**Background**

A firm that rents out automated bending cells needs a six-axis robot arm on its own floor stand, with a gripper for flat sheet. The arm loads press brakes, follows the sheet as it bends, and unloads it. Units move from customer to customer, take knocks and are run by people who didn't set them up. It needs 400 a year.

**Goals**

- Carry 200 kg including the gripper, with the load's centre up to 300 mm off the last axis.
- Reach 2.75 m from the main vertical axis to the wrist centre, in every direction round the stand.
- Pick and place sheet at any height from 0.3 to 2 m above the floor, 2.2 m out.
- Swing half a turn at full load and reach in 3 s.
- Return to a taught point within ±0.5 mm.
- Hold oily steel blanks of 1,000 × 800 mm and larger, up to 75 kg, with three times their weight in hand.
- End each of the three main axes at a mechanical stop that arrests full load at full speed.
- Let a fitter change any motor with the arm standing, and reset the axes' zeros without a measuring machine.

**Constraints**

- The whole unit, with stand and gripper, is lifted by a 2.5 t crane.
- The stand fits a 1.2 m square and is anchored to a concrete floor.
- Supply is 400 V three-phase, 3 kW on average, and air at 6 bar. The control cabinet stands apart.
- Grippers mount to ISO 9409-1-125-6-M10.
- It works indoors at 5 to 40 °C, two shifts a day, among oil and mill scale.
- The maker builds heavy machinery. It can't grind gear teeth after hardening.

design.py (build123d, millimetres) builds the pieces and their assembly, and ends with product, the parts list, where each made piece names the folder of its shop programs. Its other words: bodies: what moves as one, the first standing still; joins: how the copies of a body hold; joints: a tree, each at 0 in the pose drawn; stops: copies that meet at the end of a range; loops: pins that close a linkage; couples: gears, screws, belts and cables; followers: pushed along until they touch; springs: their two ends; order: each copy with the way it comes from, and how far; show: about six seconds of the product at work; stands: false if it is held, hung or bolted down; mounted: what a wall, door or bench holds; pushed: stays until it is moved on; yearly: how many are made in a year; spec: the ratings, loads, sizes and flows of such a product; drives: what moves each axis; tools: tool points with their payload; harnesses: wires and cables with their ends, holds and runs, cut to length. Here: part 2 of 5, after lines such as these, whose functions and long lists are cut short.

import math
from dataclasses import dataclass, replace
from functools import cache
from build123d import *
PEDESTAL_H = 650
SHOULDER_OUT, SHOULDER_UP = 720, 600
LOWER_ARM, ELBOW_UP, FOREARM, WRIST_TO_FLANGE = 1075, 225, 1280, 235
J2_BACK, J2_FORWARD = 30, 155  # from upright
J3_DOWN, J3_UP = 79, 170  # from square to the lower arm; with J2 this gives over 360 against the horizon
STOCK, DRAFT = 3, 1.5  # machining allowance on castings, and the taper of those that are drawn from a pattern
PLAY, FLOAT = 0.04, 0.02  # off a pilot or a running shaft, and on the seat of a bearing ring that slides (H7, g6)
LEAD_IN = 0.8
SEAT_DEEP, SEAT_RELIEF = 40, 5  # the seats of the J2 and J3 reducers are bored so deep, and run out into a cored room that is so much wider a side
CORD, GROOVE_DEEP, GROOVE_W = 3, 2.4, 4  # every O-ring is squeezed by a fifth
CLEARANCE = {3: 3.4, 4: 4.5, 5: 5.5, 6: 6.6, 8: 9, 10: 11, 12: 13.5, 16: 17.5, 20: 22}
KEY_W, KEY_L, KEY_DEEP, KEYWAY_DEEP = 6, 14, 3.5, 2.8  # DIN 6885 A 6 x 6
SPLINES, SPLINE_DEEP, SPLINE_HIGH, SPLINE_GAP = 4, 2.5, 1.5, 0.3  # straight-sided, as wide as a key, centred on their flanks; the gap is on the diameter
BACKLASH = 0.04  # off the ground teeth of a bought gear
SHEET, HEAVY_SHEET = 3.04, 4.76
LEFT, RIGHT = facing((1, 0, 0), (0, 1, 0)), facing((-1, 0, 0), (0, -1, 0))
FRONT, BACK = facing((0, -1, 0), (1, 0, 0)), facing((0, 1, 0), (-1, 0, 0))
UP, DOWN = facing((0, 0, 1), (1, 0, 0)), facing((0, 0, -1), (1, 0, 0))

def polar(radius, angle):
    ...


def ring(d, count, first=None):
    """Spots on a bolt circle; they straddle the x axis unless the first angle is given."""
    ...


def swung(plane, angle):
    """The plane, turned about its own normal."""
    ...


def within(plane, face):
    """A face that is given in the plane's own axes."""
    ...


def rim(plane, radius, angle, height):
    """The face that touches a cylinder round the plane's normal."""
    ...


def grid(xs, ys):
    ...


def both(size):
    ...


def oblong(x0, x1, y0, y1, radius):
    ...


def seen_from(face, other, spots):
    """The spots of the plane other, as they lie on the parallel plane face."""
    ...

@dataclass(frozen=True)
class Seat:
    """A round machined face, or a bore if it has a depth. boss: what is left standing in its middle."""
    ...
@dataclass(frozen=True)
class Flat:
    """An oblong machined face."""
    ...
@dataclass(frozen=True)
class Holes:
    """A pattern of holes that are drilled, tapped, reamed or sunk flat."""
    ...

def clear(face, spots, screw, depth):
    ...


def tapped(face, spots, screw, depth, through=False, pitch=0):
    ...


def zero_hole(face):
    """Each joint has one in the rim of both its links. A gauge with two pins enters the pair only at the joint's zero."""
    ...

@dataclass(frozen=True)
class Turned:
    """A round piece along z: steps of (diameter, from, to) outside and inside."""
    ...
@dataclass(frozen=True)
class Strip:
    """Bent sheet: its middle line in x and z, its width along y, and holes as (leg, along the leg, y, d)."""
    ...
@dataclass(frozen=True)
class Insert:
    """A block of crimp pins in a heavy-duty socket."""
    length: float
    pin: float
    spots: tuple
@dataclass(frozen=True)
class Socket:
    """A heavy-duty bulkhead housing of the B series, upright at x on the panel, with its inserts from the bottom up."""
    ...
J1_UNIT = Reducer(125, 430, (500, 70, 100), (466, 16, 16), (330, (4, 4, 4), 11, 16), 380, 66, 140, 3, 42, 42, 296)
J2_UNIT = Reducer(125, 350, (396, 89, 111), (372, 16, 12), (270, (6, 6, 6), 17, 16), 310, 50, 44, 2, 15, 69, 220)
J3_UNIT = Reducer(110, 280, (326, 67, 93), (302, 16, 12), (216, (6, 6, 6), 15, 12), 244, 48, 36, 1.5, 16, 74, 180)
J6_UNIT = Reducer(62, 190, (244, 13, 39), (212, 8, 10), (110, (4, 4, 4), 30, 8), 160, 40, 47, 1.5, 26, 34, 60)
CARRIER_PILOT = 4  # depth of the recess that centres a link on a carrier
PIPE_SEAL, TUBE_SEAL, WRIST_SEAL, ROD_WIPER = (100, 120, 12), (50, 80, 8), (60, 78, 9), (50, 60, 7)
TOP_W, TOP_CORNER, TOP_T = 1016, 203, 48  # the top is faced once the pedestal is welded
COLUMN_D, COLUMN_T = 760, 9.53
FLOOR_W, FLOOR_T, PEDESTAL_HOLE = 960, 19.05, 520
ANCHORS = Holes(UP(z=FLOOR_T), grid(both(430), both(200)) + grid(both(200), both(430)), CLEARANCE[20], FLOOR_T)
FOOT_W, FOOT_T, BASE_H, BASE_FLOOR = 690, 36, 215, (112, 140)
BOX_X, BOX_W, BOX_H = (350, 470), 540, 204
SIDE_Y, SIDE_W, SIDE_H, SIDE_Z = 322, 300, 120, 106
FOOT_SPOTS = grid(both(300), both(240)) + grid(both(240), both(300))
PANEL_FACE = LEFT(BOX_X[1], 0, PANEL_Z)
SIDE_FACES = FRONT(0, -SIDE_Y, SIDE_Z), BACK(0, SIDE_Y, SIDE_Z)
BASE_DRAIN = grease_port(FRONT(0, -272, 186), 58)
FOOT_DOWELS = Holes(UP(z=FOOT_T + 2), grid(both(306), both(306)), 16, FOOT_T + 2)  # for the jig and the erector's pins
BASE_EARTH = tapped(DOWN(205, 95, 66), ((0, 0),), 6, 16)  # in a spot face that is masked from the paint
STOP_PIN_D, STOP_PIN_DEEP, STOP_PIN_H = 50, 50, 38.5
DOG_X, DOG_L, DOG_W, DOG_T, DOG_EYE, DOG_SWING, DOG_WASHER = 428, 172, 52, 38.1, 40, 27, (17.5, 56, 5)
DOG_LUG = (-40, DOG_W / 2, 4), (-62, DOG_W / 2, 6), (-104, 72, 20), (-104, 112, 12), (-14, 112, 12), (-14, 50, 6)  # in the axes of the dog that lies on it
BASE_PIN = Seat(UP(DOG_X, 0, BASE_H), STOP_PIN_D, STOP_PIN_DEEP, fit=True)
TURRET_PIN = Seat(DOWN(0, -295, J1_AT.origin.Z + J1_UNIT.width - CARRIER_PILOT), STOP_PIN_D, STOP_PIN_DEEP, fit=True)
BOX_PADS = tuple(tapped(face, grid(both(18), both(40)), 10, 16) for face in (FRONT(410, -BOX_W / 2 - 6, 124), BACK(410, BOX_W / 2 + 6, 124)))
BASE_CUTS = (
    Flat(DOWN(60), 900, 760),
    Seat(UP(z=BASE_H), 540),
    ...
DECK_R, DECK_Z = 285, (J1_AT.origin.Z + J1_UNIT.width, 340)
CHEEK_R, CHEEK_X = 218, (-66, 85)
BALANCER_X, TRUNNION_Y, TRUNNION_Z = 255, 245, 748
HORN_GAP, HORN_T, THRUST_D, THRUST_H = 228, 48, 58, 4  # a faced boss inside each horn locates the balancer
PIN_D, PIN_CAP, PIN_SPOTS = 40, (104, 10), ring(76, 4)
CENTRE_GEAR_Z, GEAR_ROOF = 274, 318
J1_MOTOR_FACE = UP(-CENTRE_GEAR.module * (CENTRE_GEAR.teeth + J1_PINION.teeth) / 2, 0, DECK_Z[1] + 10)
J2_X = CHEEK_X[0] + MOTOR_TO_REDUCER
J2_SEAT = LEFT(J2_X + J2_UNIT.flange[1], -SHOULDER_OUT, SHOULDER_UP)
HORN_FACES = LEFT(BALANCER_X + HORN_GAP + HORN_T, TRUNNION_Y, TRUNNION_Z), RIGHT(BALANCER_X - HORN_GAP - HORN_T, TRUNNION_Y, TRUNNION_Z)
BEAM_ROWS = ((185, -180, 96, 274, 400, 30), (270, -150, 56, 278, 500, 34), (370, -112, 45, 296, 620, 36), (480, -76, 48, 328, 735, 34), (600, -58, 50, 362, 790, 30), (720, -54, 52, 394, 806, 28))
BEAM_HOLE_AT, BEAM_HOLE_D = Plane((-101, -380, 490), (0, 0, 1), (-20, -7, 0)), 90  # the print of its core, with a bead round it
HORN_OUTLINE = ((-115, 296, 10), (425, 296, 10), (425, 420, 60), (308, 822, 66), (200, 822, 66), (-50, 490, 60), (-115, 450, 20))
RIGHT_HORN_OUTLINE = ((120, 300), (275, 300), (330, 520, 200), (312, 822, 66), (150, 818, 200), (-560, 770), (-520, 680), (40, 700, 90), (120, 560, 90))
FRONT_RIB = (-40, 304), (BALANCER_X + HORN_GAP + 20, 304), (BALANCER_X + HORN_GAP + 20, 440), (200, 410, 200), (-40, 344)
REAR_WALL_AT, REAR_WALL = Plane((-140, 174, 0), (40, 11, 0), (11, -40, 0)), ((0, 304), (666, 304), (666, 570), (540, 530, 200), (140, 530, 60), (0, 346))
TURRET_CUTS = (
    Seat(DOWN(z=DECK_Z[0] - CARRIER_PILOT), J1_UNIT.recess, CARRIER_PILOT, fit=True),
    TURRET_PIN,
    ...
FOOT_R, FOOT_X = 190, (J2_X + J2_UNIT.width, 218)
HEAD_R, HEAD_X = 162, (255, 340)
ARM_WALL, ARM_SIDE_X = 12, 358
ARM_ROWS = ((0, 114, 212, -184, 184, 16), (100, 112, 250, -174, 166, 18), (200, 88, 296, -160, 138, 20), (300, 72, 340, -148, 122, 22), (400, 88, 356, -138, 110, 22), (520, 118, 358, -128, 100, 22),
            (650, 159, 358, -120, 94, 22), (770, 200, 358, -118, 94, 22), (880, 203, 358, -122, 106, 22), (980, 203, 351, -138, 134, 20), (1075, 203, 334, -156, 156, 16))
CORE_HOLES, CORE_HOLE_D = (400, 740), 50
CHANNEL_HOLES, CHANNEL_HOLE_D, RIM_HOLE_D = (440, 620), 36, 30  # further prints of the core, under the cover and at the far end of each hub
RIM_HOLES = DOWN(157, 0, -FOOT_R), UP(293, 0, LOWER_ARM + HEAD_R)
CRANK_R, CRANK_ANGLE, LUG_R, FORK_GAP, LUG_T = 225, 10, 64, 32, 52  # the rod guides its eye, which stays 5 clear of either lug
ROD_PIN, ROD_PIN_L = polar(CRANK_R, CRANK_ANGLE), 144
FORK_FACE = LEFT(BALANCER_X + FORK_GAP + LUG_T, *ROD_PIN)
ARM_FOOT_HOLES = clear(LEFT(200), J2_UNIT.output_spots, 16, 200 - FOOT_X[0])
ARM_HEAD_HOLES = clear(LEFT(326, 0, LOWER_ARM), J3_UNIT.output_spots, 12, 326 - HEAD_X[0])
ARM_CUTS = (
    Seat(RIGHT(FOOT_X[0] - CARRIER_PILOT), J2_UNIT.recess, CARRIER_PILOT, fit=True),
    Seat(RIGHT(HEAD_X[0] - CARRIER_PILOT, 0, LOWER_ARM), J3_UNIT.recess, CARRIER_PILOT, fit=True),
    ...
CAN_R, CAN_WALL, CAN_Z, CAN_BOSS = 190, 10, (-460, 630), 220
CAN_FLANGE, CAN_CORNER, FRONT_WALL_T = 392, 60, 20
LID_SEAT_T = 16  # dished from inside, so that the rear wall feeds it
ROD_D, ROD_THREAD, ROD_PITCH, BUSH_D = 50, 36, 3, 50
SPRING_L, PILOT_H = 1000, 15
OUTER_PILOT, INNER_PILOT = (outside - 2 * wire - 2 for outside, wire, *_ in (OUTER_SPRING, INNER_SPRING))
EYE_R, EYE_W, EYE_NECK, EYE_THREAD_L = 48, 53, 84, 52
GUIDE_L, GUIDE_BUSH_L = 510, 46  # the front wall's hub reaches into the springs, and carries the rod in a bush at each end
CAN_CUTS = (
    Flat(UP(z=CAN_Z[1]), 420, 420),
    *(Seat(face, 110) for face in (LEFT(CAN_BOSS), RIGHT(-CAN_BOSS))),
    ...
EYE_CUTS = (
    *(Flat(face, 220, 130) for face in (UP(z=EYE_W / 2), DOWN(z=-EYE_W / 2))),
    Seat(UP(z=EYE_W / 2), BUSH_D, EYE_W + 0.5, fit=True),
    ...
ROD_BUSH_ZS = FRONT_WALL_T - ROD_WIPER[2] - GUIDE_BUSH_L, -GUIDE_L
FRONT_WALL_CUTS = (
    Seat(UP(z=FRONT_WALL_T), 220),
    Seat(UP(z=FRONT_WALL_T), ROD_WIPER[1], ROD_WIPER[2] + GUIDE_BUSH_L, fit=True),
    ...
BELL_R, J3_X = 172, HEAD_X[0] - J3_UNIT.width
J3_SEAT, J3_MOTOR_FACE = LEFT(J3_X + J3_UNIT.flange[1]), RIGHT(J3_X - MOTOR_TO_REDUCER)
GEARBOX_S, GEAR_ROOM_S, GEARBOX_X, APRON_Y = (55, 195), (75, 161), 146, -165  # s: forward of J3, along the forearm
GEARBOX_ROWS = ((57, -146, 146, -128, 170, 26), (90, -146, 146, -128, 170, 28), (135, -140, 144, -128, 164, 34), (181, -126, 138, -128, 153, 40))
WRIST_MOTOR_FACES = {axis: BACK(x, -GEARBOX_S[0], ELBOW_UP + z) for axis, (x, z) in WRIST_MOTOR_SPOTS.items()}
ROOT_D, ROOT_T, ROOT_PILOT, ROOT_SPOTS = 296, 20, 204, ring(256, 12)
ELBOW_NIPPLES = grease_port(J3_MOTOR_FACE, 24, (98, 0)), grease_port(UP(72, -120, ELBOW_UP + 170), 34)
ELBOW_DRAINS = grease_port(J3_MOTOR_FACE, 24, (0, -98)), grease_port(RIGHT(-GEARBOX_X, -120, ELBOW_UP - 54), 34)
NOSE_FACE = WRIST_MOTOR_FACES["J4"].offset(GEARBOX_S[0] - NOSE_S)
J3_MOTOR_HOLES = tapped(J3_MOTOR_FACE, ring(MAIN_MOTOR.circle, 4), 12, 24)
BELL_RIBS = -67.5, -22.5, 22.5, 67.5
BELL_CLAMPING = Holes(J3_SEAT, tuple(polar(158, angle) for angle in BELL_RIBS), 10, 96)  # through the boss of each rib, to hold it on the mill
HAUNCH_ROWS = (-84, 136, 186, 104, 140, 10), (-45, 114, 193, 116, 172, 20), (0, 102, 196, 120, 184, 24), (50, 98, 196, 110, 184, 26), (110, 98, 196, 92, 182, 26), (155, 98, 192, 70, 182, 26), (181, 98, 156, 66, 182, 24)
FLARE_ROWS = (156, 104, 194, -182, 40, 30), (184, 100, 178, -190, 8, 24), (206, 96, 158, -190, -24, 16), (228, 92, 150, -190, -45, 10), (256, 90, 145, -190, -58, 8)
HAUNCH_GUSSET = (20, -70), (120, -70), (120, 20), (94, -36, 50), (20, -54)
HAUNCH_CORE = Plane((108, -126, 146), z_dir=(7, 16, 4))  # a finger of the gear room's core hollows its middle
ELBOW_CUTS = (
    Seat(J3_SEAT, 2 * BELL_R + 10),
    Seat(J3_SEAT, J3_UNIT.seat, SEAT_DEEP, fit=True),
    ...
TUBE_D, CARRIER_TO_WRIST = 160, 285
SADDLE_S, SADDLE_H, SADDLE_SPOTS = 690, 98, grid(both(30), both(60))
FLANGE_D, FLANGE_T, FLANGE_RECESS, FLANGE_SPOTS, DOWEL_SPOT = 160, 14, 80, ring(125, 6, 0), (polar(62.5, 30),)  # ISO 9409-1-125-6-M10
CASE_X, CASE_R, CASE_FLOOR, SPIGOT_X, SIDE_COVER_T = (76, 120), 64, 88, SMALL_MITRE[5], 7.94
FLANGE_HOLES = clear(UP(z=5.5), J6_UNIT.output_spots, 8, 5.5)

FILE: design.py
FLANGE_CUTS = (
    Seat(UP(z=FLANGE_T), 14.5, FLANGE_T - 5.5, spots=J6_UNIT.output_spots),
    FLANGE_HOLES,
    tapped(UP(z=FLANGE_T), FLANGE_SPOTS, 10, FLANGE_T, True),
    Holes(UP(z=FLANGE_T), DOWEL_SPOT, 10.01, FLANGE_T, "ream"),  # 10 H7; the dowel is pressed into the tool
)

# ------------------------------------------------------------------ vacuum tool: z = 0 is the top of its plate
ADAPTER_H, ADAPTER_WEB, ADAPTER_SPOTS = 105, 18, ring(174, 6)
ADAPTER = Turned(((200, 0, ADAPTER_H), (FLANGE_RECESS - PLAY, ADAPTER_H, ADAPTER_H + 6)), ((148, 0, ADAPTER_H - ADAPTER_WEB), (50, ADAPTER_H - ADAPTER_WEB, ADAPTER_H + 6)), 1)
ADAPTER_CUTS = (
    clear(UP(z=ADAPTER_H), FLANGE_SPOTS, 10, ADAPTER_WEB),
    Holes(UP(z=ADAPTER_H), seen_from(UP(), DOWN(), DOWEL_SPOT), 9.98, ADAPTER_WEB, "ream"),
    tapped(DOWN(), ADAPTER_SPOTS, 10, 24),
)
PLATE_L, PLATE_W, PLATE_T, PLATE_WAIST = 800, 690, 12.7, 225
RIB_Y, RIB_H, RIB_L, RIB_XS = 185, 55, 780, (-360, -120, 120, 360)
CUP_D, CUP_H, STEM_L = 126, 62, 38
FRONT_CUPS, OUTER_CUPS, INNER_CUPS = grid(both(200), (-262,)), grid(both(325), both(105)), grid(both(145), both(105))
CUPS = FRONT_CUPS + OUTER_CUPS + INNER_CUPS
G14, G14_PITCH = 13.157, 1.337  # ISO 228 G1/4
STEM_TOP = 32

# ------------------------------------------------------------------ stops and lugs
TOP_HOLES = tapped(UP(z=TOP_T), FOOT_SPOTS, 20, 38)  # blind, as they stand over the weld of the column
TOP_CLAMPING = clear(UP(z=TOP_T), FOOT_DOWELS.spots, 8, TOP_T)  # to hold it on the gantry, with the heads sunk under the face
TOP_PIN_HOLES = Holes(TOP_CLAMPING.face, TOP_CLAMPING.spots, FOOT_DOWELS.d, 20, through=False)  # for these heads, and later for the erector's pins
LIFTING_LUGS, CAN_FOOT_Z = (-170, 420), -230
LUG_THREADS = tapped(BACK(y=150), grid(both(143), LIFTING_LUGS), 12, 18)
HORN_PADS = (-50, 322, 90, 32), (350, 322, 90, 32), (140, 450, 110, 44), (310, 520, 44, 110)  # for lifting gear: y, z, length, height
HORN_PAD_THREADS = tapped(HORN_FACES[0].shift_origin((HORN_FACES[0].origin.X, 0, 0)).offset(4), tuple(
    (y + step * (length > height), z + step * (length < height)) for k, (y, z, length, height) in enumerate(HORN_PADS) for step in both(28) + (0,) * (k < 2)), 10, 16)
DECK_PAD = tapped(rim(UP(), DECK_R + 4, 158, 287), grid((-28, 0, 28), (0,)), 10, 16)
RIGHT_HORN_THREADS = tapped(RIGHT(HORN_FACES[1].origin.X + STOCK, 150), grid((0,), (400, 450, 600, 660)), 10, 16)
# Buffers: length, width, height, screw, and thickness of the steel back. At the drive's peak torque those of J2 bear 16 MPa, those of J3 24 MPa.
J2_BUFFER, J3_BUFFER = (60, 46, 40, 8, 6), (56, 44, 20, 6, 3)
J2_OVERRUN, J3_OVERRUN = 3, 2  # from the end of a range to its buffer
STOP_HORN_X, STOP_HORN = 22, ((-120, 215, 8), (-194, 224, 6), (-216, 278, 8), (-120, 316, 8))
HORN_BLEND = (118, -197, -120, 232, 284, 10), (170, -186, -120, 216, 296, 10), (222, -160, -120, 204, 310, 10)
J2_AXIS, J3_AXIS = LEFT(0, -SHOULDER_OUT, SHOULDER_UP), LEFT(z=LOWER_ARM)
ARM_BACK = swung(J2_AXIS, -J2_BACK - J2_OVERRUN)
LUG_TIP = Vector(-80, 304)
LUG_HEEL = LUG_TIP + polar(78, J2_BACK + J2_OVERRUN)  # level with the tip: upside down on the mill, the casting stands on this face
# Lugs of the turret: plane, outline, from, to
STOP_LUGS = (J2_AXIS, ((136, -186), (136, -332, 6), (190, -332, 20), (310, -220), (250, -160)), 6, 86), (ARM_BACK, ((-80, 160), (LUG_TIP.X, LUG_TIP.Y, 6), (LUG_HEEL.X, LUG_HEEL.Y, 12), (130, 230)), -8, 67)
CHEEK_LUGS = (J2_AXIS, (polar(205, 105), (*polar(238, 113), 6), (*polar(238, 123), 20), polar(208, 143)), 8, 52), (swung(J2_AXIS, 192), oblong(200, CHEEK_R + 6, -26, 26, 4), 30, 52)
ELBOW_STOP, ELBOW_STOP_R, ELBOW_STOP_ANGLE, ELBOW_STOP_SPOTS, STOP_DOWEL = (60, 56, 50.8), 215, 133.5, grid(both(18), both(16)), (16, 50)
ELBOW_STOP_AT = within(swung(LEFT(198), ELBOW_STOP_ANGLE), UP(ELBOW_STOP_R))
ELBOW_STOP_HOLES = clear(UP(z=ELBOW_STOP[2]), ELBOW_STOP_SPOTS, 10, ELBOW_STOP[2]), Holes(UP(z=ELBOW_STOP[2]), ((0, 0),), STOP_DOWEL[0] - 0.02, ELBOW_STOP[2], "ream")
LEDGE, LEDGE_X = ELBOW_STOP[1] / 2 + J3_BUFFER[2], (205, 253)  # the lower arm has a ledge beyond each end of the stop's way
LEDGES = {1: swung(J3_AXIS, ELBOW_STOP_ANGLE + J3_DOWN + J3_OVERRUN), -1: swung(J3_AXIS, ELBOW_STOP_ANGLE - J3_UP - J3_OVERRUN)}


def buffer_threads(face, buffer):
    return tapped(face, grid(both(buffer[0] / 4), (0,)), buffer[3], 20)


J2_BUFFER_HOLES = tuple(buffer_threads(face, J2_BUFFER) for face in (FRONT(54, 136 - SHOULDER_OUT, SHOULDER_UP - 307), within(ARM_BACK, RIGHT(-80, 266, 43))))
J3_BUFFER_HOLES = tuple(buffer_threads(within(plane, face(ELBOW_STOP_R + 2, side * LEDGE, 228)), J3_BUFFER) for (side, plane), face in zip(LEDGES.items(), (FRONT, BACK)))
HEAD_LUG = (-90, 124), (-148, 114, 6), (-178, 62, 6), (-154, -36), (-110, 0)
FOOT_EYE = tapped(Plane((-26, -119.5 - SHOULDER_OUT, SHOULDER_UP - 195), (1, 0, 0), (0, -18, -5)), ((0, 0),), 20, 28)
GEARBOX_EARS = tapped(FRONT(0, -187, ELBOW_UP), grid(both(112), (138,)) + ((134, -112),), 10, 16)
APRON_THREADS = tapped(FRONT(y=APRON_Y), ((100, 52), (100, -16), (86, -74), (106, -90)), 10, 16, True)
ARM_BOSSES = tapped(LEFT(ARM_SIDE_X + 8), grid((-96,), (360, 700)) + grid((60,), (700, 780)), 10, 16)
ARM_FOOT_BOSS = tapped(LEFT(ARM_SIDE_X - 6), ((-120, 296),), 10, 16)

# ------------------------------------------------------------------ cable clamps and their brackets
CLAMP_ROOM, CLAMP_W, CLAMP_FOOT = 42, 30, 23
CLAMP_SPOTS = grid(both(CLAMP_ROOM / 2 + 17), (0,))
# Each strap squeezes a slit rubber liner, whose ears keep it in and keep the cables off the steel. The bundles are 35 and 37 across.
LINER_BORE, LINER_SLIT, LINER_EAR = 33, 1, 3


def saddle():
    """A top-hat strap that closes over a bundle, which runs along y."""
    side, low, high = (CLAMP_ROOM + SHEET) / 2, SHEET / 2, CLAMP_ROOM + SHEET / 2
    tip, screw = side + CLAMP_FOOT, CLAMP_SPOTS[1][0]
    return Strip(SHEET, CLAMP_W, ((-tip, low), (-side, low), (-side, high), (side, high), (side, low), (tip, low)), ((0, tip - screw, 0, 7), (4, screw - side, 0, 7)))


CHANNEL_X, CHANNEL_Y, CHANNEL_W = 342, -35, 56
HORN_BRACKET_AT = LEFT(HORN_FACES[0].origin.X + 4, -40, 440)
HORN_BRACKET = (-50, -24, 10), (50, -24, 10), (50, 40, 30), (-60, 186, 14), (-130, 186, 10), (-130, 70, 30)
HORN_BRACKET_SPOTS = grid(both(28), (0,))
ELBOW_BRACKET_AT = Plane((GEARBOX_X + 7, 0, 277), (1, 0, 0), (0, 1, 0))
ELBOW_BRACKET_Y, ELBOW_BRACKET_YS = (50, -151), (-76, -106)
BAND_Y = 30  # behind the last clamp, a band through two holes ties the harness down, clear of the lower arm
ELBOW_BRACKET = Strip(HEAVY_SHEET, 100, ((HEAVY_SHEET / 2, ELBOW_BRACKET_Y[0]), (HEAVY_SHEET / 2, ELBOW_BRACKET_Y[1]), (138, ELBOW_BRACKET_Y[1])),
                      tuple((0, ELBOW_BRACKET_Y[0] - y, z, CLEARANCE[8]) for y, z in grid(ELBOW_BRACKET_YS, both(34)) + grid((BAND_Y,), both(16))) + tuple((1, 52, z, CLEARANCE[8]) for z in both(32)))
RISER_Z, TIE_Y = 775, -190  # the harness rises along J1 to one clamp on the tie bar, and arches forward and down into a second

# Each clamp, and the face that it is screwed to
CLAMPS = {
    "base": Plane((215, 0, 70), (0, 1, 0), (0, 0, -1)),
    "riser": RIGHT(HORN_FACES[1].origin.X - 3, 0, RISER_Z),
    "tie": RIGHT(HORN_FACES[1].origin.X - 3, TIE_Y, RISER_Z),
    "deck": Plane((235, 175, 392), (-1, 2, 0), (0, 0, 1)),
    "horn": Plane((HORN_BRACKET_AT.origin.X, -145, 575), (0, 0, 1), (-1, 0, 0)),
    "arm foot": LEFT(ARM_SIDE_X + 2, CHANNEL_Y - 20, 262),
    "arm head": Plane((386, CHANNEL_Y + 20, 815), (0, 1, 0), (2, 0, -1)),
    "elbow": Plane((272, ELBOW_BRACKET_Y[1] + HEAVY_SHEET / 2, ELBOW_BRACKET_AT.origin.Z), (0, 0, 1), (0, 1, 0)),
}


def clamp_holes(name, depth=16, sheet=None):
    """Blind threads for a clamp in a casting, or holes for its screws through the bracket that stands at the plane sheet."""
    face = CLAMPS[name]
    return clear(Plane(sheet.location.inverse() * face.location), CLAMP_SPOTS, 6, depth) if sheet else tapped(face, CLAMP_SPOTS, 6, depth)


ARM_COVER_W, ARM_COVER_L = 136, 250
COVER_POSTS = tapped(LEFT(CHANNEL_X + CLAMP_ROOM + 4, CHANNEL_Y, 530), grid(both(52), both(108)), 6, 16)
HORN_BRACKET_HOLES = clamp_holes("horn", HEAVY_SHEET, HORN_BRACKET_AT),
ELBOW_BRACKET_HOLES = clamp_holes("elbow", HEAVY_SHEET, ELBOW_BRACKET_AT),
ELBOW_BRACKET_THREADS = tapped(LEFT(*ELBOW_BRACKET_AT.origin), grid(ELBOW_BRACKET_YS, both(34)), 8, 20)
APRON_PAD = tapped(FRONT(150, APRON_Y - 12, -10), grid((0,), (-70, 0, 70)), 8, 18)
# Cast pads: face, length, width, how far they reach down
TURRET_PADS = (CLAMPS["deck"], 100, 34, 80), (CLAMPS["riser"], 100, 34, 20), (CLAMPS["tie"], 100, 34, 20), (HORN_BRACKET_AT, 92, 40, 14), (DECK_PAD.face, 90, 30, 20)
ARM_PADS = (CLAMPS["arm foot"], 100, 34, 48), (CLAMPS["arm head"], 100, 34, 52)
ELBOW_PADS = (ELBOW_STOP_AT.offset(STOCK), 64, 62, 61), (LEFT(ELBOW_BRACKET_AT.origin.X, -96, ELBOW_BRACKET_AT.origin.Z), 64, 96, 22), (APRON_PAD.face, 60, 190, 20), (FRONT(44, APRON_Y - 8, -140), 280, 18, 16)
BASE_FIXINGS = clamp_holes("base", 15), *BOX_PADS, zero_hole(rim(UP(), 258, 90, 200))
TURRET_FIXINGS = (clamp_holes("deck"), clamp_holes("riser"), clamp_holes("tie"), tapped(HORN_BRACKET_AT, HORN_BRACKET_SPOTS, 10, 24), *J2_BUFFER_HOLES, HORN_PAD_THREADS, FOOT_EYE, DECK_PAD, RIGHT_HORN_THREADS,
                  zero_hole(rim(UP(), DECK_R - 2, 180, 286)), zero_hole(rim(CHEEK_LUGS[1][0], CHEEK_R + 6, 0, 41)))
ARM_FIXINGS = clamp_holes("arm foot"), clamp_holes("arm head"), COVER_POSTS, ARM_BOSSES, ARM_FOOT_BOSS, *J3_BUFFER_HOLES, zero_hole(rim(LEFT(), FOOT_R, 192, 120)), zero_hole(rim(J3_AXIS, HEAD_R, 0, 266))
ELBOW_FIXINGS = (ELBOW_BRACKET_THREADS, APRON_PAD, APRON_THREADS, GEARBOX_EARS, Seat(ELBOW_STOP_AT, 84), tapped(ELBOW_STOP_AT, ELBOW_STOP_SPOTS, 10, 28),
                 Holes(ELBOW_STOP_AT, ((0, 0),), STOP_DOWEL[0] + 0.02, STOP_DOWEL[1] / 2 + 3, "ream", False), zero_hole(rim(LEFT(), BELL_R, 0, 200)))
DRESS_BRACKET = Strip(HEAVY_SHEET, 160, ((92, HEAVY_SHEET / 2), (-52, HEAVY_SHEET / 2), (-52, 108)), tuple((0, 92 - x, y, CLEARANCE[8]) for x, y in SADDLE_SPOTS))

# ------------------------------------------------------------------ connector panel
MODULE_L, FINE_ROW = 14.7, (-12.5, -7.5, -2.5, 2.5, 7.5, 12.5)  # one place in a modular frame; a row of 10 A pins
MAIN_MODULE = Insert(MODULE_L, 4, grid((-12, -4, 4, 12), (0,)))  # 4 x 40 A, 830 V
WRIST_MODULE = Insert(MODULE_L, 2.5, grid((-10, 0, 10), both(3.5)))  # 6 x 16 A, 500 V
BRAKE_MODULE = Insert(MODULE_L, 1.6, grid(FINE_ROW, both(2.5)))  # 12 x 10 A, 250 V
SIGNAL_INSERT = Insert(64, 1.6, grid(FINE_ROW, [5 * (row - 5.5) for row in range(12)]))  # 72 x 10 A, 250 V
SIGNAL_SOCKET = Socket(-10, 103, (SIGNAL_INSERT,))  # size 16 B
POWER_SOCKET = Socket(55, 130, (MAIN_MODULE,) * 3 + (WRIST_MODULE,) * 2 + (BRAKE_MODULE,))  # size 24 B, whose frame takes six modules
SOCKETS = SIGNAL_SOCKET, POWER_SOCKET
AIR_INLET = 128, -20
BATTERY_X, BATTERY_WINDOW, BATTERY_SPOTS = -178, (76, 76), grid(both(30), both(47))
CELL_D, CELL_L, CELL_SPOTS = 34.2, 61.5, grid(both(17.8), both(17.8))  # IEC LR20
BOARD_X, BOARD, BOARD_SPOTS, SPACER_H = -86, (60, 70, 1.6), grid(both(25), both(30)), 10
PANEL_EARTH = tapped(DOWN(190, 40), ((0, 0),), 6, HEAVY_SHEET, True)  # in a spot that is masked from the powder
EARTH_LUG_T, TOOTHED_WASHER = 1, (6.4, 11, 0.7)
PANEL_THREADS = (*(tapped(UP(socket.x, 0, HEAVY_SHEET), socket.spots, 4, HEAVY_SHEET, True) for socket in SOCKETS), tapped(UP(BATTERY_X, 0, HEAVY_SHEET), BATTERY_SPOTS, 4, HEAVY_SHEET, True),
                 tapped(UP(BOARD_X, 0, HEAVY_SHEET), BOARD_SPOTS, 3, HEAVY_SHEET, True), PANEL_EARTH)
JUNCTION_AT, JUNCTION = FRONT(0, APRON_Y, 30), (104, 90, 64)

# ------------------------------------------------------------------ air on the tool
EJECTOR_XS, EJECTOR, EJECTOR_Z, EJECTOR_SPOTS = both(300), (120, 34, 26), 22, grid(both(50), (0,))
EJECTOR_PORTS = -36, -12, 12, 36  # to the row of cups, from the blow-off valve, from the supply valve, to the front cup
VALVE_AT, VALVE, VALVE_SPOTS = UP(0, 262, 0), (110, 84, 44), grid(both(46), (0,))
SWITCH_ATS = Plane((20, -132, 0), (0, -1, 0), (0, 0, 1)), Plane((-20, 132, 0), (0, 1, 0), (0, 0, 1))  # one for each half of the tool
SWITCH_SPOTS, SWITCH_Z = grid((26,), both(8)), 132
SWITCH_POST = Strip(HEAVY_SHEET, 40, ((38, HEAVY_SHEET / 2), (0, HEAVY_SHEET / 2), (0, 147)), (*((0, 38 - x, y, CLEARANCE[5]) for x, y in SWITCH_SPOTS), *((1, SWITCH_Z - HEAVY_SHEET / 2, y, CLEARANCE[3]) for y in both(10))), bend=1.5)
STEM_Z, PORT_L = (-STEM_L - PLATE_T, STEM_TOP - PLATE_T), 14
CUP_STEM = Turned(((32, STEM_Z[0], -PLATE_T), (20, -PLATE_T, STEM_Z[1])), ((G14, STEM_Z[0], STEM_Z[0] + PORT_L), (11.8, STEM_Z[0] + PORT_L, STEM_Z[1] - PORT_L), (G14, STEM_Z[1] - PORT_L, STEM_Z[1])), 1)
PLATE_TIES = tapped(UP(), grid(both(372), (30,)), 5, PLATE_T, True)
PLATE_THREADS = tapped(VALVE_AT, VALVE_SPOTS, 5, PLATE_T, True), *(tapped(face, SWITCH_SPOTS, 5, PLATE_T, True) for face in SWITCH_ATS), PLATE_TIES
RIB_HOLES = clear(UP(), grid(RIB_XS, both(RIB_Y)), 6, PLATE_T)
RIB_THREADS = (tapped(FRONT(z=PLATE_T / 2), grid(RIB_XS, (0,)), 6, 18),
               tapped(UP(z=PLATE_T), tuple((x + dx, EJECTOR_Z) for x in EJECTOR_XS for dx, _ in EJECTOR_SPOTS), 5, PLATE_T, True))
FITTING_H, FITTING_ARM = 22, 20
STRAP_S, STRAP_W, STRAP_EYE = 375, 12, 17
FOREARM_TIE = tapped(DOWN(0, -620, -TUBE_D / 2 - 3), ((0, 0),), 5, 10)
CASE_TIE, TIE_BOSS = tapped(BACK(104, CASE_R, -25), ((0, 0),), 5, 10), 16  # a boss inside the wall keeps this thread out of the grease


# ================================================================== features that many pieces share
def outline(points):
    """A face from corners (x, y) or (x, y, radius)."""
    corners, ends = [Vector(*p[:2]) for p in points], []
    for k, (point, corner) in enumerate(zip(points, corners)):
        if len(point) < 3:
            ends.append((corner,))
            continue
        a, b = (corners[k - 1] - corner).normalized(), (corners[(k + 1) % len(corners)] - corner).normalized()
        half, radius = math.acos(a.dot(b)) / 2, point[2]
        ends.append((corner + a * (radius / math.tan(half)), corner + (a + b).normalized() * (radius / math.sin(half) - radius), corner + b * (radius / math.tan(half))))
    edges = []
    for here, ahead in zip(ends, ends[1:] + ends[:1]):
        if len(here) == 3:
            edges.append(Edge.make_three_point_arc(*here))
        if (here[-1] - ahead[0]).length > 1e-6:
            edges.append(Edge.make_line(here[-1], ahead[0]))
    face = Face(Wire(edges))
    return face if face.normal_at().Z > 0 else -face


def octagon(width, corner, radius):
    a, b = width / 2, width / 2 - corner
    return tuple((x, y, radius) for x, y in ((a, b), (b, a), (-b, a), (-a, b), (-a, -b), (-b, -a), (b, -a), (a, -b)))


def spin(plane, profile, mode=Mode.ADD):
    """Revolves corners (radius, height) about the plane's normal."""
    with BuildSketch(Plane(plane.origin, plane.x_dir, -plane.y_dir)) as section:
        add(outline(profile))
    return revolve(section.sketch, Axis(plane.origin, plane.z_dir), mode=mode)


def pad(plane, points, start, end, edge=0, mode=Mode.ADD):
    """Extrudes an outline between two heights over the plane, with its edges rounded."""
    with BuildPart() as slab:
        with BuildSketch(plane.offset(start)):
            add(outline(points))
        extrude(amount=end - start, dir=plane.z_dir)
        if edge:
            fillet(slab.faces().filter_by(plane).edges(), edge)
    return add(slab.part, mode=mode)


def rounds(plane, d, start, end, spots=((0, 0),), bore=0, mode=Mode.ADD):
    """Extrudes circles or rings between two heights over the plane."""
    with BuildSketch(plane.offset(start)) as circles:
        with Locations(*spots):
            Circle(d / 2)
            if bore:
                Circle(bore / 2, mode=Mode.SUBTRACT)
    return extrude(circles.sketch, end - start, dir=plane.z_dir, mode=mode)


def flow(plane, rows, wall=0, mode=Mode.ADD):
    """Lofts rounded oblongs (height, x from, x to, y from, y to, corner); with a wall, the room inside them."""
    with BuildPart() as body:
        for height, x0, x1, y0, y1, corner in rows:
            with BuildSketch(plane.offset(height)):
                with Locations(((x0 + x1) / 2, (y0 + y1) / 2)):
                    RectangleRounded(x1 - x0 - 2 * wall, y1 - y0 - 2 * wall, max(corner - wall, 8))
        loft()
    add(body.part, mode=mode)


def cutters(cut):
    """What a face, a bore with its lead-in, or a pattern of holes takes away."""
    if isinstance(cut, Flat):
        return [pad(cut.face, oblong(*both(cut.length / 2), *both(cut.width / 2), cut.corner), 0, cut.above, mode=Mode.PRIVATE)]
    if isinstance(cut, Holes) and cut.kind == "drill" and not cut.through:
        drill = (0, -cut.depth - 0.3 * cut.d), (cut.d / 2, -cut.depth), (cut.d / 2, 1), (0, 1)
        return [spin(cut.face.shift_origin(cut.face.from_local_coords(spot)), drill, Mode.PRIVATE) for spot in cut.spots]
    if isinstance(cut, Holes):
        return [rounds(cut.face, cut.d, -cut.depth, 1, cut.spots, mode=Mode.PRIVATE)]
    if not cut.fit:
        return [rounds(cut.face, cut.d, -cut.depth, cut.above, cut.spots, cut.boss, Mode.PRIVATE)]
    r, boss, top = cut.d / 2, cut.boss / 2, cut.above
    bore = (0, -cut.depth), (r, -cut.depth), (r, -LEAD_IN), (r + LEAD_IN, 0), (0, 0)
    spigot = (boss, 0), (r, 0), (r, top), (boss - LEAD_IN, top), (boss, top - LEAD_IN)
    return [spin(cut.face.shift_origin(cut.face.from_local_coords(spot)), spigot if boss else bore, Mode.PRIVATE) for spot in cut.spots]


def machine(*cuts):
    if cuts:
        add([cutter for cut in cuts for cutter in cutters(cut)], mode=Mode.SUBTRACT)


def contour(steps, edge, side):
    """Corners (radius, z) along steps, chamfered where they stand out; side is 1 outside and -1 in a bore."""
    points = []
    for k, (d, start, end) in enumerate(steps):
        r = d / 2
        before, after = (d > 0 and (n not in range(len(steps)) or side * (d - steps[n][0]) > 2 * edge) for n in (k - 1, k + 1))
        points += [(r - side * edge, start), (r, start + edge)] if before else [(r, start)]
        points += [(r, end - edge), (r - side * edge, end)] if after else [(r, end)]
    return points


def bore_steps(blank):
    """The inside of a round piece from end to end; solid lengths have the diameter 0."""
    start, end = blank.outside[0][1], blank.outside[-1][2]
    reached = blank.inside[-1][2] if blank.inside else start
    return blank.inside + (((0, reached, end),) if reached < end else ())


def skin(blank):
    points = contour(blank.outside, blank.edge, 1)
    if blank.lead:
        d, _, end = blank.outside[-1]
        points[-2:] = (d / 2, end - blank.lead), (d / 2 - blank.lead * math.tan(math.radians(20)), end)
    return points


def turned(blank, *cuts):
    hollow = contour(bore_steps(blank), blank.edge, -1)
    if blank.mouth:
        d, _, end = blank.inside[-1]
        hollow[-2:] = [(d / 2, end, blank.mouth)]
    with BuildPart() as piece:
        spin(UP(), skin(blank) + hollow[::-1])
        machine(*cuts)
    return piece.part


def machined(casting, cuts):
    with BuildPart() as piece:
        add(casting)
        machine(*cuts)
    return piece.part


def half_tooth(module, teeth, radius, backlash=BACKLASH):
    """Half the angle, in degrees, of a 20 degree involute tooth at a radius."""
    pitch, pressure = module * teeth / 2, math.radians(20)
    roll = math.acos(min(pitch * math.cos(pressure) / radius, 1))
    return math.degrees((math.pi * module / 2 - backlash) / (2 * pitch) + math.tan(pressure) - pressure - math.tan(roll) + roll)


@cache
def toothed(module, teeth, addendum=1, backlash=BACKLASH):
    """The face of a spur gear, with a tooth on +x."""
    pitch = module * teeth / 2
    root, tip = pitch - 1.25 * module, pitch + addendum * module
    foot = max(root, pitch * math.cos(math.radians(20)))
    edges = []
    for k in range(teeth):
        def at(radius, side, tooth=k):
            return polar(radius, 360 * tooth / teeth + side * half_tooth(module, teeth, radius, backlash))
        flank = foot, 0.6 * foot + 0.4 * tip, tip
        if foot > root:
            edges += [Edge.make_line(at(root, side), at(foot, side)) for side in (-1, 1)]
        edges += [Edge.make_three_point_arc(*(at(r, side) for r in flank)) for side in (-1, 1)]
        edges.append(Edge.make_three_point_arc(at(tip, -1), at(tip, 0), at(tip, 1)))
        edges.append(Edge.make_three_point_arc(at(root, 1), at(root, 0, k + 0.5), at(root, -1, k + 1)))
    face = Face(Wire(edges))
    return face if face.normal_at().Z > 0 else -face


def teeth(module, count, start, end, turn=0):
    with BuildSketch(Plane.XY.offset(start)) as wheel:
        add(toothed(module, count), rotation=turn)
    extrude(wheel.sketch, end - start)


def key_strip(width, reach, start, end, mode=Mode.SUBTRACT):
    """A keyway, or a fitted key, on +x."""
    pad(UP(), ((0, -width / 2), (reach, -width / 2), (reach, width / 2), (0, width / 2)), start, end, mode=mode)


def spline_bore(shaft):
    """Corners of the broached bore that slides on a splined shaft."""
    r, half, floor = (shaft + SPLINE_GAP) / 2, (KEY_W - PLAY) / 2, shaft / 2 - SPLINE_DEEP
    edge, foot, pitch = math.degrees(math.asin(half / r)), math.degrees(math.asin(half / floor)), 360 / SPLINES
    land = [(floor, foot), *((r, edge + (pitch - 2 * edge) * k / 12) for k in range(13)), (floor, pitch - foot)]
    return [polar(radius, pitch * k + angle) for k in range(SPLINES) for radius, angle in land]


def face_groove(face, ring_bore):
    rounds(face, ring_bore + CORD + GROOVE_W, -GROOVE_DEEP, 0, bore=ring_bore + CORD - GROOVE_W, mode=Mode.SUBTRACT)


def spur_gear(gear):
    with BuildPart() as wheel:
        add(turned(gear.blank, *gear.holes))
        with BuildSketch(Plane.XY.offset(gear.start)):
            Circle(gear.module * (gear.teeth / 2 + 2))
            add(toothed(gear.module, gear.teeth, 1.15, gear.backlash), mode=Mode.SUBTRACT)
        extrude(amount=gear.end - gear.start, mode=Mode.SUBTRACT)
        if gear.keyway:
            key_strip(*gear.keyway, 0, gear.blank.outside[-1][2])
        if gear.spline:
            pad(UP(), spline_bore(gear.spline), *gear.blank.inside[-1][1:], mode=Mode.SUBTRACT)
    return wheel.part


def keyseats(floor, middles, length=KEY_L, count=1):
    """Round-ended slots along z, the first of them on +x."""
    for k in range(count):
        with BuildSketch(rim(UP(), floor, 360 * k / count, 0)) as slots:
            with Locations(*grid((0,), middles)):
                SlotOverall(length, KEY_W, rotation=90)
        extrude(slots.sketch, KEY_W, mode=Mode.SUBTRACT)


def drive_shaft(sizes):
    across, first, last = sizes.spline
    with BuildPart() as shaft:
        rounds(UP(), sizes.d, sizes.start, sizes.end, bore=sizes.bore)
        chamfer(shaft.edges().filter_by(GeomType.CIRCLE).group_by(SortBy.RADIUS)[-1], 2 * LEAD_IN)
        for d, start, end in sizes.seats:
            rounds(UP(), sizes.d + 1, start, end, bore=d, mode=Mode.SUBTRACT)
        machine(*sizes.holes)
        for seat in sizes.inner_seats:
            rounds(UP(), *seat, mode=Mode.SUBTRACT)
        keyseats(round(sizes.seats[0][0]) / 2 - KEY_DEEP, sizes.keys)
        keyseats(across / 2 - SPLINE_DEEP, ((first + last) / 2,), last - first, SPLINES)
    return shaft.part


def leg_plane(strip, leg):
    """The middle plane of one leg of a bent strip, with x along the leg."""
    (x0, z0), (x1, z1) = strip.path[leg:leg + 2]
    return Plane((x0, 0, z0), (x1 - x0, 0, z1 - z0), (z0 - z1, 0, x1 - x0))


def folded(strip):
    """Bent sheet with square bends."""
    t, legs = strip.thickness, [leg_plane(strip, k) for k in range(len(strip.path) - 1)]
    sides = {1: [], -1: []}
    for side, points in sides.items():
        for k, (x, z) in enumerate(strip.path):
            near = legs[max(k - 1, 0):k + 1]
            shift = sum((leg.z_dir for leg in near), Vector()) * (side * t / 2)
            radius = [t * (strip.bend + (side * near[0].z_dir.dot(near[1].x_dir) < 0))] if len(near) == 2 else []
            points.append((x + shift.X, z + shift.Z, *radius))
    with BuildPart() as sheet:
        pad(FRONT(), sides[1] + sides[-1][::-1], *both(strip.width / 2))
        for leg, along, y, d in strip.holes:
            rounds(legs[leg], d, -t, t, ((along, y),), mode=Mode.SUBTRACT)
    return sheet.part


def plate(points, thickness, *holes):
    """A flat piece with holes given as (diameter, spots)."""
    with BuildPart() as flat:
        with BuildSketch():
            add(outline(points))
            for d, spots in holes:
                with Locations(*spots):
                    Circle(d / 2, mode=Mode.SUBTRACT)
        extrude(amount=thickness)
    return flat.part


# ================================================================== pedestal
def make_pedestal_foot():
    return plate(octagon(FLOOR_W, TOP_CORNER, 20), FLOOR_T, (COLUMN_D - 100, ((0, 0),)), (ANCHORS.d, ANCHORS.spots))


def make_pedestal_column():
    with BuildPart() as column:
        rounds(UP(), COLUMN_D, 0, PEDESTAL_H - TOP_T - FLOOR_T, bore=COLUMN_D - 2 * COLUMN_T)
    return column.part


def make_pedestal_top():
    with BuildPart() as top:
        add(plate(octagon(TOP_W, TOP_CORNER, 6), TOP_T, (PEDESTAL_HOLE, ((0, 0),))))
        machine(TOP_HOLES, TOP_CLAMPING, TOP_PIN_HOLES)
    return top.part


# ================================================================== castings: first as poured, then machined
@cache
def base_casting():
    low, high = BASE_FLOOR
    pilot = J1_UNIT.pilot / 2
    with BuildPart() as base:
        pad(UP(), octagon(FOOT_W, 16, 12), -STOCK, FOOT_T + 2, 2)
        spin(UP(), ((0, 20), (336, 20), (336, 41), (306, 44, 24), (262, 160, 90), (256, BASE_H + STOCK), (0, BASE_H + STOCK)))
        pad(LEFT(), oblong(*both(BOX_W / 2), 1, BOX_H, 14), *BOX_X, 6)  # connector box
        pad(LEFT(), oblong(-150, 150, 4, 186, 24), 180, BOX_X[0] + 20)  # cable tunnel
        for face in SIDE_FACES:
            pad(face, oblong(*both(SIDE_W / 2 + 6), -80, SIDE_H / 2 + 6, 16), -150, 0, 4)
        rounds(BASE_DRAIN.face, 30, -30, 0)
        pad(BASE_PIN.face, ((-190, -120), (-60, -165, 30), (38, -165, 16), (38, 165, 16), (-60, 165, 30), (-190, 120)), -40, -4, 3)  # ties the stop's lugs to its pin and to the rim
        for side in both(1):
            pad(swung(BASE_PIN.face, -side * DOG_SWING), [(x, side * y, r) for x, y, r in DOG_LUG], -30, DOG_T, 3)
        for holes in BOX_PADS:
            pad(holes.face, oblong(-36, 36, -58, 58, 10), -10, 0, 3)
        # The open underside, the grease room and the cable ways
        spin(UP(), ((0, -10), (292, -10), (288, 42, 20), (260, low, 14), (0, low)), Mode.SUBTRACT)
        spin(UP(), ((0, low - 5), (52, low - 5), (48, low + 6), (48, high), (pilot + 3, high, 4), (pilot + 3, BASE_H - 24), (pilot - STOCK, BASE_H - 18), (pilot - STOCK, BASE_H + 10), (0, BASE_H + 10)), Mode.SUBTRACT)
        pad(LEFT(), oblong(-132, 132, 14, 104, 16), 200, BOX_X[0] + 30, mode=Mode.SUBTRACT)
        pad(LEFT(), oblong(-130, 130, 36, 168, 16), 282, BOX_X[0] + 40, 8, Mode.SUBTRACT)
        pad(PANEL_FACE, oblong(-226, 226, -66, 66, 14), -104, 20, 8, Mode.SUBTRACT)
        for face in SIDE_FACES:
            pad(face, oblong(-120, 120, -52, 4, 14), -90, 10, mode=Mode.SUBTRACT)
        spin(BASE_PIN.face, ((0, -STOP_PIN_DEEP - 10), (DOG_EYE - 2, -STOP_PIN_DEEP - 10, 6), (DOG_EYE - 2, STOCK), (0, STOCK)))
        rounds(BASE_PIN.face, STOP_PIN_D - 2 * STOCK, STOCK - STOP_PIN_DEEP, 2 * STOCK, mode=Mode.SUBTRACT)
        rounds(BASE_EARTH.face, 30, BASE_EARTH.face.origin.Z - low - 10, STOCK)
        pad(CLAMPS["base"], oblong(-50, 50, -18, 18, 6), CLAMPS["base"].origin.Z - low - 10, 0, 2)
    return base.part


def make_base():
    return machined(base_casting(), BASE_CUTS + BASE_FIXINGS)


def seat_core(unit, floor, seat):
    """Corners of the core round a reducer's case, from the floor of its room to the face of its seat"""
    land, room = unit.pilot / 2 - STOCK, unit.pilot / 2 + SEAT_RELIEF
    return (room, floor, 4), (room, seat - SEAT_DEEP), (land, seat - SEAT_DEEP + 8), (land, seat + STOCK)

@cache
def turret_casting():
    under, top = DECK_Z[0] - CARRIER_PILOT, DECK_Z[1]
    shoulder, seat = J2_AXIS, J2_SEAT.origin.X
    inner, outer = CHEEK_X
    left, right = BALANCER_X + HORN_GAP, BALANCER_X - HORN_GAP
    with BuildPart() as turret:
        spin(UP(), ((0, under), (DECK_R - 4, under, 6), (DECK_R, 308, 12), (214, 312, 7), (203, top, 8), (0, top)))
        pad(J1_MOTOR_FACE, oblong(-89, 89, -89, 89, 16), -50, STOCK)
        flow(FRONT(), BEAM_ROWS)
        for lug in STOP_LUGS:
            pad(*lug, 4)
        pad(shoulder, ((-132, -150), (-112, -222, 8), (40, -222, 8), (60, -180)), -58, 14, 6)  # foot that it is set down on
        with BuildPart():  # outrigger, with the horns that carry the balancer
            pad(UP(), ((150, -220, 20), (left + 30, -110, 10), (left + 30, 420, 10), (330, 400, 100), (-30, 270, 20), (170, 90, 60)), 298, 324, 6)
            pad(UP(), ((150, -98), (300, -98), (300, 290), (-100, 180), (60, 150)), 304, DECK_Z[1] - 2, 8)
            pad(FRONT(y=-92), FRONT_RIB, -12, 12, 5)
            pad(REAR_WALL_AT, REAR_WALL, -15, 15, 6)
            pad(LEFT(), HORN_OUTLINE, left, left + HORN_T - 3, 8)
            pad(LEFT(), ((-30, 350, 20), (290, 350, 20), (290, 630, 30), (160, 630, 30)), left - 20, left + 24, 10, Mode.SUBTRACT)
            for y, z, length, height in HORN_PADS:
                pad(LEFT(left + HORN_T, y, z), oblong(*both(length / 2), *both(height / 2), 8), -14, 4, 3)
            pad(LEFT(), RIGHT_HORN_OUTLINE, right - HORN_T + 3, right, 8)
            for face in HORN_FACES:
                spin(face, ((0, -10), (60, -10), (57, STOCK), (0, STOCK)))
                rounds(face, THRUST_D, -HORN_T - THRUST_H - STOCK, -10)
                rounds(face, PIN_D - 2 * STOCK, -HORN_T - 10, 10, mode=Mode.SUBTRACT)
            for face, length, width, depth in TURRET_PADS:
                pad(face, oblong(*both(length / 2), *both(width / 2), 8), -depth, 0, 2)
        flow(FRONT(), ((215, -168, 78, 280, 432, 30), *BEAM_ROWS[1:5]), 16, Mode.SUBTRACT)  # the beam's core
        rounds(BEAM_HOLE_AT, BEAM_HOLE_D + 20, -20, 20, mode=Mode.SUBTRACT)
        spin(BEAM_HOLE_AT, ((BEAM_HOLE_D / 2, -19, 8), (66, -19, 12), (88, -4), (88, 4), (66, 19, 12), (BEAM_HOLE_D / 2, 19, 8)))
        spin(TURRET_PIN.face, ((0, -66), (50, -66, 8), (46, 0, 3), (0, 0)))
        rounds(TURRET_PIN.face, STOP_PIN_D - 2 * STOCK, -STOP_PIN_DEEP - STOCK, 1, mode=Mode.SUBTRACT)
        spin(shoulder, ((0, inner - STOCK), (140, inner - STOCK), (146, inner + 2), (CHEEK_R - 8, inner + 4, 40), (CHEEK_R, 54, 4), (CHEEK_R - 7, 58, 3), (CHEEK_R - 8, outer, 3), (0, outer)))
        for lug in CHEEK_LUGS:
            pad(*lug, 3)
        # Cored rooms for the J2 reducer, the centre gear and the pinion
        spin(shoulder, ((0, -80), (54, -80), (54, J2_X - 5), *seat_core(J2_UNIT, J2_X - 5, seat), (CHEEK_R - 16, seat + STOCK), (CHEEK_R - 16, 100), (0, 100)), Mode.SUBTRACT)
        spin(UP(), ((0, 250), (131, 250), (129, GEAR_ROOF, 4), (54, GEAR_ROOF), (54, top - 8), (64, top + 2), (0, top + 2)), Mode.SUBTRACT)
        spin(J1_MOTOR_FACE, ((0, -67), (52, -67, 5), (54, 10), (0, 10)), Mode.SUBTRACT)
    return turret.part


def make_turret():
    return machined(turret_casting(), TURRET_CUTS + TURRET_FIXINGS)


@cache
def lower_arm_body():
    foot, head = FOOT_X[0], HEAD_X[0]
    elbow, (y, z) = J3_AXIS, ROD_PIN
    foot_seat, head_seat = ARM_FOOT_HOLES.face.origin.X + STOCK, ARM_HEAD_HOLES.face.origin.X + STOCK
    lug = (y - 70, z - 66, LUG_R - 6), (y + 118, z - 66, LUG_R - 6), (116, 250, 60), (96, 390, 10), (10, 390, 10), (10, 150, 10), (120, 110, 30)
    with BuildPart() as arm:
        flow(UP(), ARM_ROWS)
        pad(LEFT(), STOP_HORN, STOP_HORN_X, 130, 8)
        flow(LEFT(), HORN_BLEND)
        for side, plane in LEDGES.items():
            pad(plane, ((170, side * LEDGE), (250, side * LEDGE, 5), (250, side * (LEDGE + 28), 10), (204, side * (LEDGE + 82))), *LEDGE_X, 3)
        pad(elbow, HEAD_LUG, head + 10, head + 72, 4)
        # Room for the turret's cheek and for the elbow's bell
        spin(LEFT(), ((0, 0), (CHEEK_R + 10, 0), (CHEEK_R + 8, foot + 9, 16), (0, foot + 9)), Mode.SUBTRACT)
        spin(elbow, ((0, 150), (BELL_R + 14, 150), (BELL_R + 12, head + 6, 14), (0, head + 6)), Mode.SUBTRACT)
        for plane, unit, r, (inner, outer) in ((LEFT(), J2_UNIT, FOOT_R, FOOT_X), (elbow, J3_UNIT, HEAD_R, HEAD_X)):
            lip = unit.pin_circle / 2 + 12
            spin(plane, ((0, inner - CARRIER_PILOT), (lip, inner - CARRIER_PILOT), (lip + 2, inner + 1), (r, inner + 1, 4), (r - 2, outer, 12), (0, outer)))
        for start in (BALANCER_X - FORK_GAP - LUG_T, BALANCER_X + FORK_GAP):
            pad(LEFT(), lug, start, start + LUG_T - (start > BALANCER_X) * 2, 6)
        rounds(LEFT(BALANCER_X, *ROD_PIN), 2 * EYE_NECK + 14, -FORK_GAP, FORK_GAP, mode=Mode.SUBTRACT)  # room for the rod's eye
        spin(FORK_FACE, ((0, -10), (55, -10), (53, STOCK), (0, STOCK)))
        rounds(FORK_FACE, PIN_D - 2 * STOCK, -180, 10, mode=Mode.SUBTRACT)
        # Dished recesses for the two bolt rings
        spin(LEFT(), ((0, foot + 24), (96, foot + 24, 20), (114, foot_seat, 4), (156, foot_seat, 4), (164, 380), (0, 380)), Mode.SUBTRACT)
        spin(elbow, ((0, head + 22), (72, head + 22, 20), (92, head_seat, 4), (126, head_seat, 3), (132, 380), (0, 380)), Mode.SUBTRACT)
        for face, length, width, depth in ARM_PADS:
            pad(face, oblong(*both(length / 2), *both(width / 2), 8), -depth, 0, 2)
        for holes in (ARM_BOSSES, COVER_POSTS):
            rounds(holes.face, 26, ARM_SIDE_X - 12 - holes.face.origin.X, 0, holes.spots)
        rounds(ARM_FOOT_BOSS.face, 26, -26, 0, ARM_FOOT_BOSS.spots)
        pad(LEFT(y=CHANNEL_Y), oblong(*both(CHANNEL_W / 2), 300, 760, 20), CHANNEL_X, 420, 8, Mode.SUBTRACT)  # cable channel
    return arm.part


@cache
def lower_arm_prints(reach=50):
    """Six prints hold and vent the core: two through each side wall, and one at each end."""
    with BuildPart() as prints:
        for z, wall_x in zip(CORE_HOLES, (88, 190)):
            rounds(LEFT(wall_x, -12, z), CORE_HOLE_D, -reach, 50)
        rounds(LEFT(CHANNEL_X, CHANNEL_Y), CHANNEL_HOLE_D, -30, reach, grid((0,), CHANNEL_HOLES))
        for face in RIM_HOLES:
            rounds(face, RIM_HOLE_D, -24, reach)
    return prints.part


@cache
def lower_arm_core():
    """It fills the shank, and runs round each hub"""
    foot, head = FOOT_X[0], HEAD_X[0]
    with BuildPart() as core:
        flow(UP(), [(z, x0, min(x1, CHANNEL_X), *rest) for z, x0, x1, *rest in ARM_ROWS[1:-1]], ARM_WALL)
        spin(LEFT(), ((0, 0), (CHEEK_R + 24, 0), (CHEEK_R + 22, foot + 26, 20), (190, foot + 26, 6), (180, 380), (0, 380)), Mode.SUBTRACT)
        spin(J3_AXIS, ((0, 150), (BELL_R + 28, 150), (BELL_R + 26, head + 21, 22), (160, head + 21, 4), (158, 380), (0, 380)), Mode.SUBTRACT)
        for plane, r, inner, holes, toward in ((LEFT(), FOOT_R, foot, ARM_FOOT_HOLES, 1), (J3_AXIS, HEAD_R, head, ARM_HEAD_HOLES, -1)):
            seat = holes.face.origin.X + STOCK
            spin(plane, oblong(r - 39, r - 14, inner + 18, seat - 15, 8))
            pad(plane, oblong(-60, 60, *sorted((toward * (r - 32), toward * (r + 20))), 10), inner + 30, seat - 25)
        pad(LEFT(), oblong(-176, -130, 246, 278, 10), STOP_HORN_X + 16, 126)
        add(lower_arm_prints())
    return core.part


@cache
def lower_arm_casting():
    with BuildPart() as arm:
        add(lower_arm_body())
        add(lower_arm_core(), mode=Mode.SUBTRACT)
    return arm.part


def make_lower_arm():
    return machined(lower_arm_casting(), ARM_CUTS + ARM_FIXINGS)


@cache
def can_casting():
    rear, mouth = CAN_Z
    room = CAN_R - CAN_WALL
    with BuildPart() as can:
        spin(UP(), ((0, rear), (106, rear, 3), (112, rear + 10, 3), (CAN_R, rear + 12, 56), (CAN_R, mouth - 10), (0, mouth - 10)))
        pad(UP(), octagon(CAN_FLANGE, CAN_CORNER, 40), mouth - 30, mouth + STOCK, 2)
        for face in (LEFT(CAN_BOSS), RIGHT(-CAN_BOSS)):
            spin(face, ((0, -50), (72, -50), (52, -24, 16), (48, STOCK), (0, STOCK)))
        for z in LIFTING_LUGS:
            pad(UP(z=z), ((90, 150), (168, 150, 5), (170, 70)), -22, 22, 4)
            pad(UP(z=z), ((-90, 150), (-168, 150, 5), (-170, 70)), -22, 22, 4)
        spin(FRONT(0, -CAN_R, CAN_FOOT_Z), ((0, -8), (34, -8), (20, 18, 4), (0, 18)))
        spin(FRONT(0, -CAN_R, CAN_FOOT_Z), ((0, -14), (26, -14), (12, 7, 4), (0, 7)), Mode.SUBTRACT)  # the foot is hollow
        spin(UP(), ((0, rear - 5), (70, rear - 5), (70, rear + LID_SEAT_T), (98, rear + LID_SEAT_T, 10), (110, rear + 22, 10), (room, rear + 22, 46), (room, mouth + 10), (0, mouth + 10)), Mode.SUBTRACT)
        rounds(LEFT(), BUSH_D - 2 * STOCK, -240, 240, mode=Mode.SUBTRACT)
    return can.part


def make_balancer_can():
    return machined(can_casting(), (*CAN_CUTS, LUG_THREADS))


def guide_core():
    """Corners of the core in the front wall's hub, with a room for grease behind the front bush"""
    seat, (front, rear) = ROD_WIPER[1] / 2 - STOCK, ROD_BUSH_ZS
    return ((0, rear - 10), (seat, rear - 10), (seat, rear + GUIDE_BUSH_L + 6), (31, rear + GUIDE_BUSH_L + 12), (31, front - 60), (47, front - 34, 4), (47, front - 8, 2), (seat, front - 8),
            (seat, FRONT_WALL_T + 10), (0, FRONT_WALL_T + 10))


@cache
def front_wall_casting():
    outer, inner = OUTER_PILOT / 2, INNER_PILOT / 2
    with BuildPart() as wall:
        with BuildSketch():
            add(outline(octagon(CAN_FLANGE, CAN_CORNER, 40)))
        extrude(amount=FRONT_WALL_T, taper=DRAFT)
        spin(UP(z=FRONT_WALL_T), ((0, 0), (104, 0), (102, STOCK), (0, STOCK)))
        spin(DOWN(), ((0, 0), (outer, 0), (outer - 1, PILOT_H, 2), (inner, PILOT_H), (inner - 1, 2 * PILOT_H, 3), (inner - 14, 2 * PILOT_H, 3), (inner - 18, 8, 6), (66, 8, 6), (60, 76, 30), (50, 110, 30),
                      (39, GUIDE_L + STOCK), (0, GUIDE_L + STOCK)))  # pilots and hub
        spin(UP(), guide_core(), Mode.SUBTRACT)
    return wall.part


def make_front_wall():
    return machined(front_wall_casting(), FRONT_WALL_CUTS)


@cache
def eye_casting():
    """Its bore lies along z and its thread toward -x."""
    neck = EYE_NECK + STOCK
    with BuildPart() as eye:
        with BuildSketch():
            add(outline(((-neck, -30, 6), (-30, -EYE_R, 30), (EYE_R, -EYE_R, EYE_R - 4), (EYE_R, EYE_R, EYE_R - 4), (-30, EYE_R, 30), (-neck, 30, 6))))
        extrude(amount=EYE_W / 2 + STOCK, both=True, taper=DRAFT)
        rounds(UP(), BUSH_D - 2 * STOCK, -EYE_W, EYE_W, mode=Mode.SUBTRACT)
    return eye.part


def make_rod_eye():
    return machined(eye_casting(), EYE_CUTS)


@cache
def elbow_casting():
    seat, motor = J3_SEAT.origin.X + STOCK, J3_MOTOR_FACE.origin.X - STOCK
    axis, front = FRONT(z=ELBOW_UP), GEARBOX_S[1]
    with BuildPart() as elbow:
        flow(axis, GEARBOX_ROWS)
        rounds(GEARBOX_EARS.face, 38, -36, 0, GEARBOX_EARS.spots)
        for port in (ELBOW_NIPPLES[1], ELBOW_DRAINS[1]):
            rounds(port.face, 28, -20, 0)
        pad(FRONT(), ((-104, -150, 30), (184, -150, 16), (184, 150, 16), (-104, 150, 16)), 100, -APRON_Y, 10)  # apron
        pad(LEFT(), ((APRON_Y + 4, -146, 12), (-30, -168), (0, 100), (-70, 170, 30), (APRON_Y + 4, 170, 12)), 128, 186, 8)  # web
        flow(FRONT(), HAUNCH_ROWS)
        flow(UP(), FLARE_ROWS)
        pad(UP(), HAUNCH_GUSSET, 130, 160, 5)
        pad(FRONT(), ((-88, -134, 16), (152, -134, 16), (152, -20, 16), (126, 84, 16), (-88, 84, 16)), 80, -APRON_Y - 16, 8, Mode.SUBTRACT)
        rounds(LEFT(), 246, -160, motor + 6, mode=Mode.SUBTRACT)  # room for the J3 motor
        spin(LEFT(), ((0, motor), (107, motor), (108, motor + 5), (120, motor + 5), (126, motor + 26, 10), (BELL_R - 8, motor + 30, 16), (BELL_R - 7, seat - 54, 5), (BELL_R, seat - 48, 5), (BELL_R, seat), (0, seat)))
        rounds(J3_SEAT, 26, -BELL_CLAMPING.depth, -20, BELL_CLAMPING.spots)
        for angle in BELL_RIBS:
            pad(within(swung(LEFT(), angle), FRONT()), ((114, motor + 8), (124, motor + 8), (156, motor + 25), (156, motor + 36), (114, motor + 36)), -6, 6, 2)
        spin(axis, ((0, front - 40), (ROOT_D / 2 + 4, front - 40, 4), (ROOT_D / 2 + 2, front + STOCK), (0, front + STOCK)))
        for face in WRIST_MOTOR_FACES.values():
            pad(face, oblong(-64, 64, -64, 64, 14), -20, STOCK)
        for face, length, width, depth in ELBOW_PADS:
            pad(face, oblong(*both(length / 2), *both(width / 2), 8), -depth, 0, 2)
        # Cored rooms for the J3 reducer and the wrist gears
        spin(LEFT(), ((0, motor - 1), (54, motor - 1), (54, motor + 27), (110, motor + 27, 4), (120, J3_X - 5, 6), *seat_core(J3_UNIT, J3_X - 5, seat - STOCK), (0, seat)), Mode.SUBTRACT)
        rounds(J3_MOTOR_FACE, 30, -32, -10, J3_MOTOR_HOLES.spots)  # bosses that keep the motor's threads blind
        pad(axis, oblong(-118, 110, -114, 143, 36), *GEAR_ROOM_S, 6, Mode.SUBTRACT)
        pad(axis, oblong(60, 146, -112, -50, 16), 108, 156, 5, Mode.SUBTRACT)
        spin(HAUNCH_CORE, ((0, 0), (22, 0), (16, 92, 14), (0, 92)), Mode.SUBTRACT)
        rounds(axis, ROOT_PILOT - 2 * STOCK, GEAR_ROOM_S[1] - 10, front + 10, mode=Mode.SUBTRACT)
        for face in WRIST_MOTOR_FACES.values():
            spin(face, ((0, 10), (52, 10), (52, -12), (36, -28), (0, -28)), Mode.SUBTRACT)
        rounds(NOSE_FACE, 46, -16, 0)
    return elbow.part


def make_elbow_housing():
    return machined(elbow_casting(), ELBOW_CUTS + ELBOW_FIXINGS)
